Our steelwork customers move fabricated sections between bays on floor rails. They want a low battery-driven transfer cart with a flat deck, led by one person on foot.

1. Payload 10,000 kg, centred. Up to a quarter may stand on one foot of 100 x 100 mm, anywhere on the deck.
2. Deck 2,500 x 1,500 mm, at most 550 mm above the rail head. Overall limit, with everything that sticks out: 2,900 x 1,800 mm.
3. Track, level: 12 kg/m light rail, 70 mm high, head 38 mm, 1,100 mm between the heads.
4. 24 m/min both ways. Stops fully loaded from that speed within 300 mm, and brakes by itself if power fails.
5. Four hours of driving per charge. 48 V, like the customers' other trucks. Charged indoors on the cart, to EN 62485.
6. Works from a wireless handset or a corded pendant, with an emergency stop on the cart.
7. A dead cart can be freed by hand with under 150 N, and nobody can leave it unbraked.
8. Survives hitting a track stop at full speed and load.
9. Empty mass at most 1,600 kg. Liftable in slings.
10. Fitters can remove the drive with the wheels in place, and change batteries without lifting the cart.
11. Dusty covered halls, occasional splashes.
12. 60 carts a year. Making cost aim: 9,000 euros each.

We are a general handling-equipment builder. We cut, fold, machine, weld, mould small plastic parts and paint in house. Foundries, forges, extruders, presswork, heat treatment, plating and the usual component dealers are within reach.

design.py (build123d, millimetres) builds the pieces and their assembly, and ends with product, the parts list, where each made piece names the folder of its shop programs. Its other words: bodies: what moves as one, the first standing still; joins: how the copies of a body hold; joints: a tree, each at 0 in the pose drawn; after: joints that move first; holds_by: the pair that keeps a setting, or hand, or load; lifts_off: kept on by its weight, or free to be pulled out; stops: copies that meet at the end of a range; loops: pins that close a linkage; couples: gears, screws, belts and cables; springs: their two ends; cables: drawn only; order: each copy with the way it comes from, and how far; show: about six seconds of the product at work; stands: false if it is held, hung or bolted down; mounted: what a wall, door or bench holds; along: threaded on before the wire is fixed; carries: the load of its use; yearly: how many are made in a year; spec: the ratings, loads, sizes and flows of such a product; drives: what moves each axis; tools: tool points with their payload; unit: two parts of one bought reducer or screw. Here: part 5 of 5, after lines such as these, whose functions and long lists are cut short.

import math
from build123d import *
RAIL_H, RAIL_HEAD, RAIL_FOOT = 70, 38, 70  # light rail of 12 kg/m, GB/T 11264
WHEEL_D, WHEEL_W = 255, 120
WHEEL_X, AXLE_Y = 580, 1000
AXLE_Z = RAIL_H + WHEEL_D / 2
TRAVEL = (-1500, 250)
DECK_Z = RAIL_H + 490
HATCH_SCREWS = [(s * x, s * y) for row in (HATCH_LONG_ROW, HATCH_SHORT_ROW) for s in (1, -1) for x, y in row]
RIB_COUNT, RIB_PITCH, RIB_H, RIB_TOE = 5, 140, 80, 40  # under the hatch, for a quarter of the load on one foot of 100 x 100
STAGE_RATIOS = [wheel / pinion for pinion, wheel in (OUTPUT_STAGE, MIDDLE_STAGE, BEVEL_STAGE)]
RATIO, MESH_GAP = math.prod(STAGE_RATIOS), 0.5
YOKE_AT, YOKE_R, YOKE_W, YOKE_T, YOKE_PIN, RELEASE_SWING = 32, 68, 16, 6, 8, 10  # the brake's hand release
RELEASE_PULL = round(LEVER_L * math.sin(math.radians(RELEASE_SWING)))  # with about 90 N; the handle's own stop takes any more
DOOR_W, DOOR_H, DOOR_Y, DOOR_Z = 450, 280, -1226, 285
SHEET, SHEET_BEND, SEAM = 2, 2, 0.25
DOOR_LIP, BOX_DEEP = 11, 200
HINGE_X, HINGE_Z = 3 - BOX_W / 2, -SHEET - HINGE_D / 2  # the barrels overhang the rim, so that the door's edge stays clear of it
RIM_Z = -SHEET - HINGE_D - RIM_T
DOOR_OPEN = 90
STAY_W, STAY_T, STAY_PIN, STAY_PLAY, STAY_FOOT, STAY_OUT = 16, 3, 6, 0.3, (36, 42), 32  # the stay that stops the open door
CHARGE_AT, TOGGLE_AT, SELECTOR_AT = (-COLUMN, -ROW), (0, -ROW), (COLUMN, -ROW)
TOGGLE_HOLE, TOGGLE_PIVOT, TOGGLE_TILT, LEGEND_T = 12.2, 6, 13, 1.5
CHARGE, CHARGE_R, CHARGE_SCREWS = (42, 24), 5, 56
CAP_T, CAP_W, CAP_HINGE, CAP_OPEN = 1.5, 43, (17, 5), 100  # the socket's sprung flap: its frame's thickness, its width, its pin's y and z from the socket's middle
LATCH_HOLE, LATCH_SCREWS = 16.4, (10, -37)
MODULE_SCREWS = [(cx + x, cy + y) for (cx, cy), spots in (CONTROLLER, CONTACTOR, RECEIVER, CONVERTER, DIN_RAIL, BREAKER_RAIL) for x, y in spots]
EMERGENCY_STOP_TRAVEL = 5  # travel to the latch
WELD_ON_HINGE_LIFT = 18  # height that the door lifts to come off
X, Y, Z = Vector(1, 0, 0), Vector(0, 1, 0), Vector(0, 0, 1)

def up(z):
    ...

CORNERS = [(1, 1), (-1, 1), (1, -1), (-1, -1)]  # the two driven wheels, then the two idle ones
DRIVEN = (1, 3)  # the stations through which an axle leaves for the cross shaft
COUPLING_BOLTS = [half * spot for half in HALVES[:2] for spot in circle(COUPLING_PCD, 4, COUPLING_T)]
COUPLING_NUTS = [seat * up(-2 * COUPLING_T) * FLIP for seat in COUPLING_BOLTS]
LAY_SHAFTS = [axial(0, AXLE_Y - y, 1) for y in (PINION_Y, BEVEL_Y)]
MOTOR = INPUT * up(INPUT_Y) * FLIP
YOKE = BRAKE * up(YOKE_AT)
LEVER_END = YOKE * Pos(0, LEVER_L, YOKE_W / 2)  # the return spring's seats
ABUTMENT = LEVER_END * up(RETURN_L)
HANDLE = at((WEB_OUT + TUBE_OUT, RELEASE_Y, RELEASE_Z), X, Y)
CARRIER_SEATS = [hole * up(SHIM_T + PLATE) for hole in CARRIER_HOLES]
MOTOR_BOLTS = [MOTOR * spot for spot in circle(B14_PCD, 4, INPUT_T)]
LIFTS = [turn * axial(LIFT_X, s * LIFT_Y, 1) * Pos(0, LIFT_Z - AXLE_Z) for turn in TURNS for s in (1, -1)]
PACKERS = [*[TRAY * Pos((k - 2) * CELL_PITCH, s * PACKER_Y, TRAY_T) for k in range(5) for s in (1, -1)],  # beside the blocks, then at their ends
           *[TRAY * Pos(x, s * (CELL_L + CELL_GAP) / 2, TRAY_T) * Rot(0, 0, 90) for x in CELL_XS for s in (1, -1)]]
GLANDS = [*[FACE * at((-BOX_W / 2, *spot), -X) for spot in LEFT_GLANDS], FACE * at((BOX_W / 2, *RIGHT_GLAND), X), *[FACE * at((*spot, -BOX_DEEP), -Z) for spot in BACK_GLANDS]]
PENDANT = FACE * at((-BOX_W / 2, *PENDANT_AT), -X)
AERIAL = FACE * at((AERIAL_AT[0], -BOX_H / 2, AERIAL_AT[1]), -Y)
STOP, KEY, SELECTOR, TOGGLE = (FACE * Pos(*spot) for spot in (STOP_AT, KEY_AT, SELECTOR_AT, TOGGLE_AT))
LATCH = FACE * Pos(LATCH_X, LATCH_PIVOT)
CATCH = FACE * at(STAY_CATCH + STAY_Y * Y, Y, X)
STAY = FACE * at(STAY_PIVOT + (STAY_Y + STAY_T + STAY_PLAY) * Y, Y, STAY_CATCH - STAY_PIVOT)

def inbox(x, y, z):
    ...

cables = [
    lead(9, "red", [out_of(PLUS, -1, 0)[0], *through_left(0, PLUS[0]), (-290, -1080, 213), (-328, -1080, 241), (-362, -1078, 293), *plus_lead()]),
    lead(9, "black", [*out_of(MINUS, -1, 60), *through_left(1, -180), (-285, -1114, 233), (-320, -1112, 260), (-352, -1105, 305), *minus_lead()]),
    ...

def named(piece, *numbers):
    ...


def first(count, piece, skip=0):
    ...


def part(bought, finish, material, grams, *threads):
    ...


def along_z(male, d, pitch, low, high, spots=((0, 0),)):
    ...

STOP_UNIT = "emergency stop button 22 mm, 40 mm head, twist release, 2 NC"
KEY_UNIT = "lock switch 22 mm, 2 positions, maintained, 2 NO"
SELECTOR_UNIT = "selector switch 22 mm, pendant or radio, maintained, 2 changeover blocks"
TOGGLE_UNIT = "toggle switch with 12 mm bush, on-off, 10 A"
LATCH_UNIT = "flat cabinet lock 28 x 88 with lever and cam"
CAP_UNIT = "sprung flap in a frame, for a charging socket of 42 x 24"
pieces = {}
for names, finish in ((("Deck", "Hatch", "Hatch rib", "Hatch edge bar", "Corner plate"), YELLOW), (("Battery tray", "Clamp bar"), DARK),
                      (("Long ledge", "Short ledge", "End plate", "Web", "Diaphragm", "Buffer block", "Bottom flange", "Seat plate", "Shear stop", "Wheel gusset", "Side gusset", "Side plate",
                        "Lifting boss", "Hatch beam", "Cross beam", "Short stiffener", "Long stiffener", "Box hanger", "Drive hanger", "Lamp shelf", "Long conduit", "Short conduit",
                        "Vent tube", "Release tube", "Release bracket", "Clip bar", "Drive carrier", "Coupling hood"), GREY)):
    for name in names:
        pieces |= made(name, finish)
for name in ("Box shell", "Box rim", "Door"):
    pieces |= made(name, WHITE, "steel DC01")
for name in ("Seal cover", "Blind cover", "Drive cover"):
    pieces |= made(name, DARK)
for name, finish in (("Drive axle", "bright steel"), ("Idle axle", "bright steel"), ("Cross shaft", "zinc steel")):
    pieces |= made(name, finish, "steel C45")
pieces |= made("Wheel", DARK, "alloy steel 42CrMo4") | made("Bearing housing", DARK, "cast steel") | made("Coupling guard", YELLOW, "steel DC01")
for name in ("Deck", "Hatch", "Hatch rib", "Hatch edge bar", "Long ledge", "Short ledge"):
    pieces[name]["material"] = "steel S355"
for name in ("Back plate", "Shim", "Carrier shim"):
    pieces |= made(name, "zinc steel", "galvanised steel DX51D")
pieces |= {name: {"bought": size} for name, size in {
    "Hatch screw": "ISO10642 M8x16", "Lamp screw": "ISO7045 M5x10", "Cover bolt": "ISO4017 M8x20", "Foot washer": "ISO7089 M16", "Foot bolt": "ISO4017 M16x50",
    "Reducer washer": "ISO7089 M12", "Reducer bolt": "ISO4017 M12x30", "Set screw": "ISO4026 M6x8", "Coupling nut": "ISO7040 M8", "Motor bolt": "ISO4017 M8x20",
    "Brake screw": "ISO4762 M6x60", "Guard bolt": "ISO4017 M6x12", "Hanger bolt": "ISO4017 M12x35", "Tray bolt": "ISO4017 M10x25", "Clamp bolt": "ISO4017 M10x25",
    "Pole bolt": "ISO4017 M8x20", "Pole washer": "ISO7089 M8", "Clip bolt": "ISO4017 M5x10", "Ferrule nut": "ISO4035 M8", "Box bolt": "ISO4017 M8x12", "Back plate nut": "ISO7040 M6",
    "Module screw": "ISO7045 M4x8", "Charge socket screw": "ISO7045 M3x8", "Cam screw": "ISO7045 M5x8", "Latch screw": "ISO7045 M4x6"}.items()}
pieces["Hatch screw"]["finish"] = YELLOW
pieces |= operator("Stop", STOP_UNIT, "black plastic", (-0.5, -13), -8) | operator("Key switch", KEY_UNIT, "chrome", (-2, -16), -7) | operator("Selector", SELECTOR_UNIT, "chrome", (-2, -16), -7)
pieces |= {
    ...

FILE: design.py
    "Legend plate": part("legend holder for 22 mm operators, 31 x 56, with label", "black plastic", "pa6", 2),
    "Legend label": part("legend holder for 22 mm operators, 31 x 56, with label", "white plastic", "PC", 0.4),
    "Stop head": part(STOP_UNIT, "red plastic", "pa6", 14),
    "Key switch cylinder": part(KEY_UNIT, "chrome", "zinc alloy", 24),
    "Selector handle": part(SELECTOR_UNIT, "black plastic", "pa6", 7),
    "Toggle switch": part(TOGGLE_UNIT, "chrome", "brass", 24, *along_z(True, 12, 1, -SHEET, 12 - SHEET)),
    "Toggle lever": part(TOGGLE_UNIT, "chrome", "brass", 5),
    "Toggle nut": part(TOGGLE_UNIT, "nickel", "brass", 1.5, *along_z(False, 12, 1, 0, 2.5)),
    "Battery meter": part("battery meter 48 V 0.5 W, snap-in, 53 x 30", "black plastic", "ABS", 22),
    "Charge socket": part("finger-safe charging socket, 2 poles and pilot, 48 V 30 A, with two break contacts that the plug opens, for a panel", "black plastic", "pa6", 30, *along_z(False, 3, 0.5, -SHEET, -SHEET - 6, [(-CHARGE_SCREWS / 2, 0), (CHARGE_SCREWS / 2, 0)])),
    "Charge cap frame": part(CAP_UNIT, "black plastic", "pa6", 4),
    "Charge cap": part(CAP_UNIT, "black plastic", "pa6", 4),
    "Latch body": part(LATCH_UNIT, "chrome", "zinc alloy", 95, *along_z(False, 4, 0.7, 0, 5.5, [(0, y) for y in LATCH_SCREWS])),
    "Latch handle": part(LATCH_UNIT, "chrome", "zinc alloy", 45, *along_z(False, 5, 0.8, RIM_Z - 2.9, RIM_Z + 8)),
    "Latch cam": part(LATCH_UNIT, "zinc steel", "mild steel S235", 13),
}


def turning(k):
    """What turns with wheel k (1 to 4)."""
    axle_copy = f"Drive axle-{k}" if k < 3 else f"Idle axle-{k - 2}"
    return [axle_copy, f"Wheel-{k}", f"Wheel key-{k}", *named("Bearing inner ring", 2 * k - 1, 2 * k), *named("Circlip", 2 * k - 1, 2 * k)]


def coupling_half(k):
    return [f"Coupling {bit}-{k}" for bit in ("hub", "sleeve", "seal")]


OPERATORS = (("Stop", "Stop head-1"), ("Key switch", "Key switch cylinder-1"), ("Selector", "Selector handle-1"))
bodies = {
    "track": first(2, "Rail"),
    "drive axle": [*turning(1), *turning(2), "Cross shaft-1", *first(2, "Hub key"), "Output wheel-1", *first(2, "Set screw"), *[name for k in range(1, 5) for name in coupling_half(k)], *first(4, "Coupling key"),
                   *first(8, "Coupling bolt"), *first(8, "Coupling nut")],
    "right idle wheel": turning(3),
    "left idle wheel": turning(4),
    "pinion shaft": ["Pinion shaft-1"],
    "bevel shaft": ["Bevel shaft-1"],
    "rotor": ["Motor rotor-1", "Input shaft-1", "Motor key-1", "Brake disc-1", "Brake key-1"],
    "brake release": ["Release yoke-1", "Release nipple-1"],
    "release handle": ["Release handle-1"],
    **{f"lifting ring {k}": [f"Lifting ring-{k}"] for k in range(1, 5)},
    "door": ["Door-1", "Gasket-1", "Stay foot-1", *first(2, "Hinge socket half"), *first(3, "Legend plate"), *first(3, "Legend label"), *[f"{name} {bit}-1" for name, _ in OPERATORS for bit in ("body", "nut", "contacts")],
             "Toggle switch-1", "Toggle nut-1", "Battery meter-1", "Charge socket-1", "Charge cap frame-1", *first(2, "Charge socket screw"), "Latch body-1", *first(2, "Latch screw"), "Tie mount-1", "Door tie-1"],
    "stay": ["Stay arm-1"],
    "stop button": ["Stop head-1"],
    "key": ["Key switch cylinder-1"],
    "selector": ["Selector handle-1"],
    "toggle": ["Toggle lever-1"],
    "latch": ["Latch handle-1", "Latch cam-1", "Cam screw-1"],
    "charge cap": ["Charge cap-1"],
}


def joined(how, these, those):
    return [[a, b, how] for a in these for b in those]


# MAG fillet welds in the frame, where one jig holds seats and shear stops to the axle lines. The box is TIG welded, and its studs are shot on.
BEAMS = [*first(2, "Hatch beam"), *first(3, "Cross beam")]
BAYS = [(first(6, "Short stiffener"), "Hatch beam-1", "Cross beam-1"), (first(6, "Short stiffener", 6), "Cross beam-1", "End plate-1"),
        (first(6, "Long stiffener"), "Hatch beam-2", "Cross beam-2"), (first(6, "Long stiffener", 6), "Cross beam-2", "Cross beam-3"),
        (first(4, "Long stiffener", 12) + first(2, "Drive hanger"), "Cross beam-3", "End plate-2")]
BREAKERS, RAIL_MOUNTED = ["Breaker-1", "Charge breaker-1"], ["Charge relay-1", "Safety relay-1", "Relay-1", "Relay-2", "Terminal row-1"]
joins = joined("weld", ["Deck-1"], [*first(4, "Web"), *first(2, "End plate"), *first(2, "Side plate"), *BEAMS, *first(2, "Long ledge"), *first(2, "Short ledge")])
joins += joined("weld", BEAMS, first(2, "Web")) + joined("weld", first(2, "End plate"), [*first(4, "Web"), *first(2, "Side plate")])
joins += [["Long ledge-1", "Hatch beam-2", "weld"], ["Long ledge-2", "Hatch beam-1", "weld"]] + joined("weld", ["Hatch-1"], first(RIB_COUNT, "Hatch rib"))
joins += joined("weld", first(2, "Hatch edge bar"), ["Hatch-1", *first(RIB_COUNT, "Hatch rib")])
joins += joined("weld", first(2, "Short ledge"), first(2, "Long ledge"))  # the ledges' corners are ground to a V, welded right through and dressed flush; the short ledges' fillets to the deck are 8
joins += joined("weld", ["Drive carrier-1"], first(8, "Carrier nut")) + joined("press", ["Cross shaft-1"], first(2, "Coupling hub", 2))
joins += joined("weld", ["Release tube-1"], named("Web", 1, 3)) + [["Release bracket-1", "Cross beam-2", "weld"], ["Clip bar-1", "Web-2", "weld"], ["Casing bush-1", "Release tube-1", "press"]]
joins += joined("weld", ["Deck-1"], first(2, "Box hanger")) + joined("weld", ["Battery tray-1"], [*first(2, "Clamp nut"), "Tab nut-1"])
joins += joined("weld", ["Long conduit-1"], ["Hatch beam-1", "Hatch beam-2", "Cross beam-2"]) + joined("weld", ["Short conduit-1"], ["Hatch beam-1", "Cross beam-1"])
joins += [["Short conduit-2", "Cross beam-3", "weld"], ["Stay foot-1", "Door-1", "weld"], ["Stay pin-1", "Box rim-1", "weld"]]
joins += [[f"Coupling hood-{k}", f"Seat plate-{k}", "weld"] for k in (1, 2)]
joins += [[f"Pole cover-{k}", f"Pole bolt-{k}", "press"] for k in range(1, 9)] + joined("rests", first(len(PACKERS), "Battery packer"), ["Battery tray-1"])

for ribs, *ends in BAYS:
    joins += joined("weld", ribs, ["Deck-1", *ends])
for k in (1, 2):
    webs = named("Web", k, k + 2)
    joins += joined("weld", webs, [*first(5, "Diaphragm", 5 * k - 5), *named("Buffer block", k, 5 - k), f"Bottom flange-{k}", *named("Seat plate", k, k + 2)]) + joined("weld", [f"Bottom flange-{k}"], named("Seat plate", k, k + 2))
    joins += joined("weld", [webs[1], f"Side plate-{k}"], first(6, "Side gusset", 6 * k - 6) + first(2, "Lifting boss", 2 * k - 2)) + joined("weld", [*webs, f"Side plate-{k}"], first(2, "Vent tube", 2 * k - 2))
    joins += joined("weld", [f"End plate-{k}"], [*first(2, "Corner plate", 2 * k - 2), f"Lamp shelf-{k}", *first(2, "Seat plate", 4 - 2 * k)]) + [[f"Lamp shelf-{k}", webs[0], "weld"]]
    joins += joined("weld", [webs[0]], named("Wheel gusset", k, k + 2)) + joined("weld", [webs[1]], named("Wheel gusset", k + 4, k + 6))
    joins += joined("weld", [f"Hatch beam-{k}"], first(3, "Tray nut", 3 * k - 3)) + [[f"Coupling hub-{k}", f"Drive axle-{k}", "press"]]
    joins += [[f"Hinge pin half-{k}", "Box rim-1", "weld"], [f"Hinge socket half-{k}", "Door-1", "weld"], [f"Drive seal-{k}", f"Drive cover-{k}", "press"]]
    joins += [[f"Conduit bush-{k}", "Long conduit-1", "press"], *joined("press", first(2, "Conduit bush", 2 * k), [f"Short conduit-{k}"])]
for k in range(1, 5):
    joins += joined("weld", [f"Seat plate-{k}"], [*first(4, "Shear stop", 4 * k - 4), *named("Wheel gusset", k, k + 4)])
    joins += joined("press", turning(k)[:1], [f"Wheel-{k}", *named("Bearing inner ring", 2 * k - 1, 2 * k)])
joins += [[f"Wheel seal-{k}", f"Seal cover-{k}", "press"] for k in range(1, 9)]
joins += joined("weld", ["Box rim-1", *first(4, "Weld stud")], ["Box shell-1"]) + joined("snap", ["DIN rail-1"], RAIL_MOUNTED) + joined("snap", ["Breaker rail-1"], BREAKERS)
joins += joined("glue", ["Gasket-1", "Tie mount-1"], ["Door-1"]) + joined("glue", ["Tie mount-2", "Handset holder-1"], ["Box shell-1"]) + [["Door tie-1", "Tie mount-1", "linked"], ["Floor tie-1", "Tie mount-2", "linked"]]
joins += [["Battery meter-1", "Door-1", "snap"], ["Clamp pad-1", "Clamp bar-1", "glue"], ["Handset-1", "Handset holder-1", "rests"]]


def put(these, way=None, travel=None):
    return {"put": [these] if isinstance(these, str) else these, **({"from": list(way), "travel": travel} if way else {})}


def led(these, *moves):
    """A step whose way in is several straight moves, given from its place outward."""
    return put(these) | {"path": [list(move) for move in moves]}


def group(name, *steps):
    return {"group": name, "steps": list(steps)}


def both(piece, way, travel):
    """The first copy from one side, the second from the other."""
    return [put(f"{piece}-1", way, travel), put(f"{piece}-2", -way, travel)]


def tucked(piece, places, out, then):
    """Copies that leave their seats along their own axes, and go on by the moves that then gives for the point reached."""
    moves = [place.z_axis.direction * out for place in places]
    return [led(f"{piece}-{n}", move, *then(place.position + move)) for n, (place, move) in enumerate(zip(places, moves), 1)]


def through_rim(point):
    return [Vector(0, point.Y, DOOR_Z) - point, -BOX_DEEP * Y]


def off_axle(point):
    return [math.copysign(60, point.Y - AXLE_Y) * Y, -250 * Z]


def glands(count, skip):
    return [name for bit in ("body", "seal", "cap") for name in first(count, f"Gland {bit}", skip)]


def wheel_set(k):
    """The steps that build wheel set k (1 to 4), and the groups that they need."""
    out, (axle_copy, wheel, key, *_) = CORNERS[k - 1][0] * X, turning(k)
    aside, steps = [], [put(axle_copy), put(key, Z, 20), put(wheel, out, 200)]
    for n, way in ((2 * k - 1, out), (2 * k, -out)):
        aside.append(group(f"housing {n}", put(f"Bearing housing-{n}"), put(f"Grease nipple-{n}", -Z, 15), put([f"Bearing outer ring-{n}", f"Bearing inner ring-{n}"], way, 40),
                           put(f"@seal cover {n}", -way, 20), put(first(4, "Cover bolt", 4 * n - 4), -way, 30)))
        aside.insert(-1, group(f"seal cover {n}", put(f"Seal cover-{n}"), put(f"Wheel seal-{n}", way, 25)))
        lid = f"Blind cover-{n - sum(n - 1 > j for j in DRIVEN)}"
        if n - 1 in DRIVEN:
            aside.append(group(f"drive cover {k}", put(f"Drive cover-{k}"), put(f"Drive seal-{k}", -way, 30)))
            lid = f"@drive cover {k}"
        steps += [put(f"@housing {n}", way, 170), put(f"Circlip-{n}", way, 120), put(lid, way, 120), put(first(4, "Cover bolt", 28 + 4 * n), way, 25), put(f"Shim-{n}", Z, 100)]
    if k < 3:
        steps += [put(f"Coupling key-{k}", Z, 20), put(coupling_half(k), -out, 70)]
    return [*aside, group(f"wheel set {k}", *steps)]


FRONT = -Y
# The frame is welded with its deck face down, and the door is hung with its latch open; here all stands as in use
order = [
    *[group(f"hatch beam {k}", put(f"Hatch beam-{k}"), put(first(3, "Tray nut", 3 * k - 3), way, 60)) for k, way in ((1, -Y), (2, Y))],
    group("carrier", put("Drive carrier-1"), put(first(8, "Carrier nut"), Z, 60)),
    group("hatch", put("Hatch-1"), put(first(RIB_COUNT, "Hatch rib"), -Z, 20), *both("Hatch edge bar", Y, 50)),
    group("tray", put("Battery tray-1"), put(first(2, "Clamp nut"), -Z, 250), put("Tab nut-1", Z, 40)),
    group("frame", put("Deck-1"), put(first(2, "Web"), -Z, 400), put(["@hatch beam 1", "@hatch beam 2"], -Z, 400), put(first(2, "Long ledge"), -Z, 400), put(first(2, "Short ledge"), -Z, 400),
          put(BAYS[0][0], -Y, 700), put(BAYS[2][0], Y, 1250), put(first(2, "Cross beam"), -Z, 400), put(BAYS[1][0], -Y, 400), put(BAYS[3][0], Y, 850), put("Cross beam-3", -Z, 400), put(BAYS[4][0], Y, 450),
          put(first(10, "Diaphragm") + first(4, "Buffer block"), -Z, 400), put(first(2, "Web", 2), -Z, 400),
          put([*first(2, "Vent tube"), "Release tube-1"], X, 300), put(first(2, "Vent tube", 2), -X, 300), put(first(12, "Side gusset"), -Z, 400), put(first(8, "Wheel gusset"), -Z, 400),
          put(first(2, "Bottom flange"), -Z, 120), put(first(4, "Seat plate"), -Z, 120), put(first(16, "Shear stop"), -Z, 100), put(first(2, "Lifting boss"), X, 100), put(first(2, "Lifting boss", 2), -X, 100),
          *both("Side plate", X, 50), *both("End plate", -Y, 40), put(first(2, "Corner plate"), -Y, 30), put(first(2, "Corner plate", 2), Y, 30),
          led("Lamp shelf-1", -70 * X, -250 * Z), led("Lamp shelf-2", 70 * X, -250 * Z),
          put([*first(2, "Box hanger"), "Release bracket-1"], -Z, 350), led("Clip bar-1", 70 * X, -250 * Z),
          put(["Long conduit-1", *first(2, "Short conduit")], -Z, 250), put(first(2, "Coupling hood"), -Z, 250)),
    *[step for k in range(1, 5) for step in wheel_set(k)],
    group("motor", put(["Motor case-1", "Motor stator-1", "Motor rotor-1", *first(2, "Motor bearing")]), put(["Motor key-1", "Brake key-1"], Z, 90),
          put(["Brake body-1", "Brake disc-1", "Release yoke-1"], -Y, 40), put(first(3, "Brake screw"), -Y, 70)),
    group("shaft", put("Cross shaft-1"), put(first(2, "Hub key"), Z, 20)),
    group("drive", put(["Reducer case-1", "Oil glass-1", "Output wheel-1", "Pinion shaft-1", "Bevel shaft-1", "Input shaft-1", *first(2, "Hub bearing"), *first(2, "Hub seal"), *first(4, "Lay bearing"),
                        "Pinion bearing-1", "Input bearing-1", "Input seal-1"]),
          put("@motor", -Y, 70), *tucked("Motor bolt", MOTOR_BOLTS, 22, lambda point: [math.copysign(200, point.X) * X]),
          put("@carrier", Z, 70), put(first(4, "Reducer washer"), Z, 70), put(first(4, "Reducer bolt"), Z, 90),
          put("@shaft", X, 460), put(first(2, "Set screw"), Y, 100), put(first(2, "Coupling key", 2), Z, 20), put(coupling_half(3), X, 80), put(coupling_half(4), -X, 80)),
    group("ferrule", put("Release ferrule-1"), put("Ferrule nut-1", Y, 30)),
    group("bare door", put("Door-1"), put(first(2, "Hinge socket half"), Y, 30), put(["Stay foot-1", "Stay arm-1"], Y, 30)),
    group("door", put("@bare door"), put(["Gasket-1", "Tie mount-1"], Y, 30), *[put([f"Legend plate-{k}", f"Legend label-{k}"], FRONT, 10) for k in (1, 2, 3)],
          *[step for name, head in OPERATORS for step in (put([f"{name} body-1", head], FRONT, 60), put(f"{name} nut-1", Y, 30), put(f"{name} contacts-1", Y, 20))],
          led(["Toggle switch-1", "Toggle lever-1"], 13 * Y, 2.5 * Z, 50 * Y), put("Toggle nut-1", FRONT, 30), put("Battery meter-1", FRONT, 65), put("Charge socket-1", Y, 50), put(["Charge cap frame-1", "Charge cap-1"], FRONT, 20), put(first(2, "Charge socket screw"), FRONT, 15),
          put(["Latch body-1", "Latch handle-1"], FRONT, 60), put(first(2, "Latch screw"), Y, 25), put("Latch cam-1", Y, 30), put("Cam screw-1", Y, 30)),
    group("panel", put("Back plate-1"), put(["Controller-1", "Contactor-1", "Receiver-1", "Converter-1", "DIN rail-1", "Breaker rail-1"], FRONT, 20), put(first(len(MODULE_SCREWS), "Module screw"), FRONT, 70),
          put(BREAKERS + RAIL_MOUNTED, FRONT, 70)),
    group("box", put("Box shell-1"), put(first(4, "Weld stud"), FRONT, 200), put("Box rim-1", FRONT, 20), led("Stay pin-1", 5 * Z, 70 * FRONT), put(first(2, "Hinge pin half") + first(2, "Hinge ring"), FRONT, 20),
          put(glands(3, 0), -X, 15), put(glands(1, 3), X, 15), put(glands(5, 4), Y, 15), *tucked("Gland nut", GLANDS, -30, through_rim),
          put("Pendant socket-1", -X, 20), *tucked("Pendant socket nut", [PENDANT], -30, through_rim), put("Aerial-1", -Z, 15), *tucked("Aerial nut", [AERIAL], -30, through_rim),
          put(first(4, "Spacer"), FRONT, 200), led("@panel", 40 * FRONT, 6 * Z - 25 * X, 200 * FRONT), put(first(4, "Back plate nut"), FRONT, 200),
          led("Tie mount-2", 60 * Z, 150 * FRONT), *[led(name, 25 * Z, 30 * Z - 40 * X, 150 * FRONT) for name in ("Handset holder-1", "Handset-1")], led("@door", WELD_ON_HINGE_LIFT * Z, 120 * FRONT),
          put(["Door tie-1", "Floor tie-1"]) | {"in_place": "tied"}),
    group("clamp", put("Clamp bar-1"), put("Clamp pad-1", -Z, 20)),
    group("cart", put("@frame"), put(named("Conduit bush", 1, 3, 5), -Y, 20), put(named("Conduit bush", 2, 4, 6), Y, 20),
          *[put([f"Lamp base-{k}", f"Lamp lens-{k}"], -Z, 250) for k in (1, 2)], put(first(6, "Lamp screw"), -Z, 250),
          put([f"@wheel set {k}" for k in range(1, 5)], -Z, 200), put(first(16, "Foot washer"), -Z, 250), put(first(16, "Foot bolt"), -Z, 250),
          put("@drive", -Z, 380), *[led(f"Carrier shim-{k}", -50 * Z, 120 * (way - Y), -300 * Z) for k, way in ((1, X), (2, -X))],
          *tucked("Hanger washer", CARRIER_SEATS, 80, lambda _: [-380 * Z]), *tucked("Hanger bolt", CARRIER_SEATS, 80, lambda _: [-380 * Z]),
          *tucked("Coupling bolt", COUPLING_BOLTS, 36, off_axle), *tucked("Coupling nut", COUPLING_NUTS, 20, off_axle),
          put(first(2, "Coupling guard"), -Z, 200), put(first(8, "Guard bolt"), -Z, 250),
          put(["Release guide-1", "Release handle-1"], X, 180), led("Casing bush-1", -60 * X, -350 * Z), led("@ferrule", -40 * Y, -350 * Z), led("Ferrule nut-2", 20 * Y, -350 * Z),
          led("Return spring-1", 120 * X, -350 * Z), led("Release nipple-1", 120 * X, -350 * Z),
          *[put([f"Lifting screw-{k}", f"Lifting ring-{k}"], X if k < 3 else -X, 40) for k in range(1, 5)],
          put("@tray", -Z, 400), put(first(6, "Tray washer"), -Z, 250), put(first(6, "Tray bolt"), -Z, 250),
          put("@box", -Z, 400), put(first(4, "Box bolt"), -Z, 350),
          *[put([f"Buffer-{k}", f"Buffer stud-{k}"], -Y if k < 3 else Y, 60) for k in range(1, 5)],
          led(["Lead clip-1", "Lead clip liner-1"], -20 * X, 200 * Z), *[led([f"Lead clip-{k}", f"Lead clip liner-{k}"], 100 * Y, 200 * Z) for k in (2, 3, 4)],
          led(["Bundle clip-1", "Bundle clip liner-1"], -20 * Y, -300 * Z), led("Clip bolt-1", -20 * X, 200 * Z), led(first(3, "Clip bolt", 1), 100 * Y, 200 * Z), led("Clip bolt-5", -40 * Y, -300 * Z),
          *[put(f"Battery-{k}", Z, 400) for k in range(1, 5)], put(first(len(PACKERS), "Battery packer"), Z, 400),
          put(["Main fuse-1", *first(7, "Battery lug")], Z, 150), *[put(first(8, f"Pole {bit}"), Z, 160) for bit in ("washer", "spring washer", "bolt", "cover")],
          put("@clamp", Z, 160), put(first(2, "Tray washer", 6), Z, 160), put(first(2, "Clamp bolt"), Z, 170), put("@hatch", Z, 100), put(first(len(HATCH_SCREWS), "Hatch screw"), Z, 20)),
    put(first(2, "Rail")), put("@cart", Z, 100),
]


def copies_in(steps):
    return [name for step in steps for name in (copies_in(step["steps"]) if "steps" in step else step["put"]) if name[0] != "@"]


bodies["frame"] = [name for name in copies_in(order) if not any(name in others for others in bodies.values())]
AXLE_NM, AXLE_PEAK_NM, AXLE_RPM = 480, 480, 1500 / RATIO  # 10.2 N m at the motor and gears of 94 % efficiency; the controller limits the current to that, for the cross shaft's sake
# The loaded cart rolls at 850 N; its ramp up asks 325 N m, and its ramp down 398. The brake stops it from 24 m/min in 230 mm, with 480 N m on the axle, and the wheels do not skid.
# While the release's handle is held out, the gears run backward, and about 1 kN moves the loaded cart; the brake closes as soon as the handle is let go.

product = {
    "name": "Battery rail transfer cart, 10 t",
    "yearly": 60,
    "pieces": pieces,
    "bodies": bodies,
    "joins": joins,
    "joints": [
        {"name": "travel", "type": "slide", "on": "track", "moves": "frame", "at": [0, 0, RAIL_H], "axis": [0, 1, 0], "range": list(TRAVEL), "lifts_off": True},
        {"name": "drive axle", "type": "hinge", "on": "frame", "moves": "drive axle", "at": [0, AXLE_Y, AXLE_Z], "axis": [-1, 0, 0]},
        {"name": "right idle wheel", "type": "hinge", "on": "frame", "moves": "right idle wheel", "at": [WHEEL_X, -AXLE_Y, AXLE_Z], "axis": [-1, 0, 0]},
        {"name": "left idle wheel", "type": "hinge", "on": "frame", "moves": "left idle wheel", "at": [-WHEEL_X, -AXLE_Y, AXLE_Z], "axis": [-1, 0, 0]},
        *[{"name": name, "type": "hinge", "on": "frame", "moves": name, "at": list(shaft.position), "axis": [-1, 0, 0]} for name, shaft in zip(("pinion shaft", "bevel shaft"), LAY_SHAFTS)],
        {"name": "rotor", "type": "hinge", "on": "frame", "moves": "rotor", "at": list(MOTOR.position), "axis": [0, 1, 0]},
        {"name": "release handle", "type": "slide", "on": "frame", "moves": "release handle", "at": list(HANDLE.position), "axis": [1, 0, 0], "range": [0, RELEASE_PULL]},
        {"name": "brake release", "type": "hinge", "on": "frame", "moves": "brake release", "at": list(YOKE.position), "axis": [1, 0, 0], "range": [0, RELEASE_SWING]},
        *[{"name": f"lifting ring {k}", "type": "hinge", "on": "frame", "moves": f"lifting ring {k}", "at": list(lift.position), "axis": [1, 0, 0], "holds_by": "hand"} for k, lift in enumerate(LIFTS, 1)],
        {"name": "door", "type": "hinge", "on": "frame", "moves": "door", "at": list(inbox(HINGE_X, 0, HINGE_Z)), "axis": [0, 0, -1], "range": [0, DOOR_OPEN], "after": {"latch": 90}, "holds_by": ["Latch cam-1", "Box rim-1"]},
        {"name": "stay", "type": "hinge", "on": "door", "moves": "stay", "at": list(STAY.position), "axis": [0, 0, 1]},
        {"name": "latch", "type": "hinge", "on": "door", "moves": "latch", "at": list(LATCH.position), "axis": [0, 1, 0], "range": [0, 90], "holds_by": ["Latch handle-1", "Latch body-1"]},
        {"name": "stop button", "type": "slide", "on": "door", "moves": "stop button", "at": list(STOP.position), "axis": [0, 1, 0], "range": [0, EMERGENCY_STOP_TRAVEL]},
        {"name": "key", "type": "hinge", "on": "door", "moves": "key", "at": list(KEY.position), "axis": [0, 1, 0], "range": [0, 90]},
        {"name": "selector", "type": "hinge", "on": "door", "moves": "selector", "at": list(SELECTOR.position), "axis": [0, 1, 0], "range": [0, 90]},
        {"name": "toggle", "type": "hinge", "on": "door", "moves": "toggle", "at": list(inbox(*TOGGLE_AT, TOGGLE_PIVOT)), "axis": [-1, 0, 0], "range": [0, 2 * TOGGLE_TILT]},
        {"name": "charge cap", "type": "hinge", "on": "door", "moves": "charge cap", "at": list(inbox(CHARGE_AT[0], CHARGE_AT[1] + CAP_HINGE[0], CAP_HINGE[1])), "axis": [-1, 0, 0], "range": [0, CAP_OPEN]},
    ],
    "stops": [{"joint": "door", "at": DOOR_OPEN, "between": ["Stay arm-1", "Stay pin-1"]}],
    "loops": [{"between": ["stay", "frame"], "type": "slot", "at": list((CATCH * up(1.5 * STAY_T)).position), "axis": [0, 0, 1], "along": list(STAY.x_axis.direction)}],
    "couples": [
        {"follows": "drive axle", "drive": "travel", "between": ["Wheel-1", "Rail-1"], "friction": True},
        {"follows": "right idle wheel", "drive": "travel", "between": ["Wheel-3", "Rail-1"], "friction": True},
        {"follows": "left idle wheel", "drive": "travel", "between": ["Wheel-4", "Rail-2"], "friction": True},
        {"follows": "pinion shaft", "drive": "drive axle", "ratio": -STAGE_RATIOS[0], "between": ["Pinion shaft-1", "Output wheel-1"], "unit": True},
        {"follows": "bevel shaft", "drive": "pinion shaft", "ratio": -STAGE_RATIOS[1], "between": ["Bevel shaft-1", "Pinion shaft-1"], "unit": True},
        {"follows": "rotor", "drive": "bevel shaft", "ratio": STAGE_RATIOS[2], "between": ["Input shaft-1", "Bevel shaft-1"], "unit": True},
        {"follows": "brake release", "drive": "release handle", "ratio": RELEASE_SWING / RELEASE_PULL, "cable": True},
    ],
    "springs": [{"copy": "Return spring-1", "from": ["frame", list(ABUTMENT.position)], "to": ["brake release", list(LEVER_END.position)]}],
    "drives": [{"joint": "travel", "by": ["Motor stator-1", "Motor rotor-1"], "rated": round(AXLE_NM * 2000 / WHEEL_D), "peak": round(AXLE_PEAK_NM * 2000 / WHEEL_D), "speed": round(AXLE_RPM * math.pi * WHEEL_D / 60), "brake": True}],
    "tools": [{"on": "Hatch-1", "at": [0, 0, DECK_Z], "payload_kg": 10000}],
    "carries": [{"on": ["Deck-1", "Hatch-1"], "newtons": 98100}],  # spread evenly over deck and hatch
    "cables": cables,
    "order": order,
    "show": [{"move": {"key": 90, "selector": 90}, "seconds": 0.4}, {"light": True, "seconds": 0.3}, {"move": {"travel": -1100}, "seconds": 2.7}, {"move": {"travel": 0}, "seconds": 2.7}, {"move": {"stop button": EMERGENCY_STOP_TRAVEL}, "seconds": 0.3}],
    "stands": False,
    "mounted": first(2, "Rail"),
    "spec": {"grams": 1455000, "volts": 48, "watts": 1600, "run_hours": 4, "loads": [{"joint": "drive axle", "newton_metres": AXLE_NM}]},
}
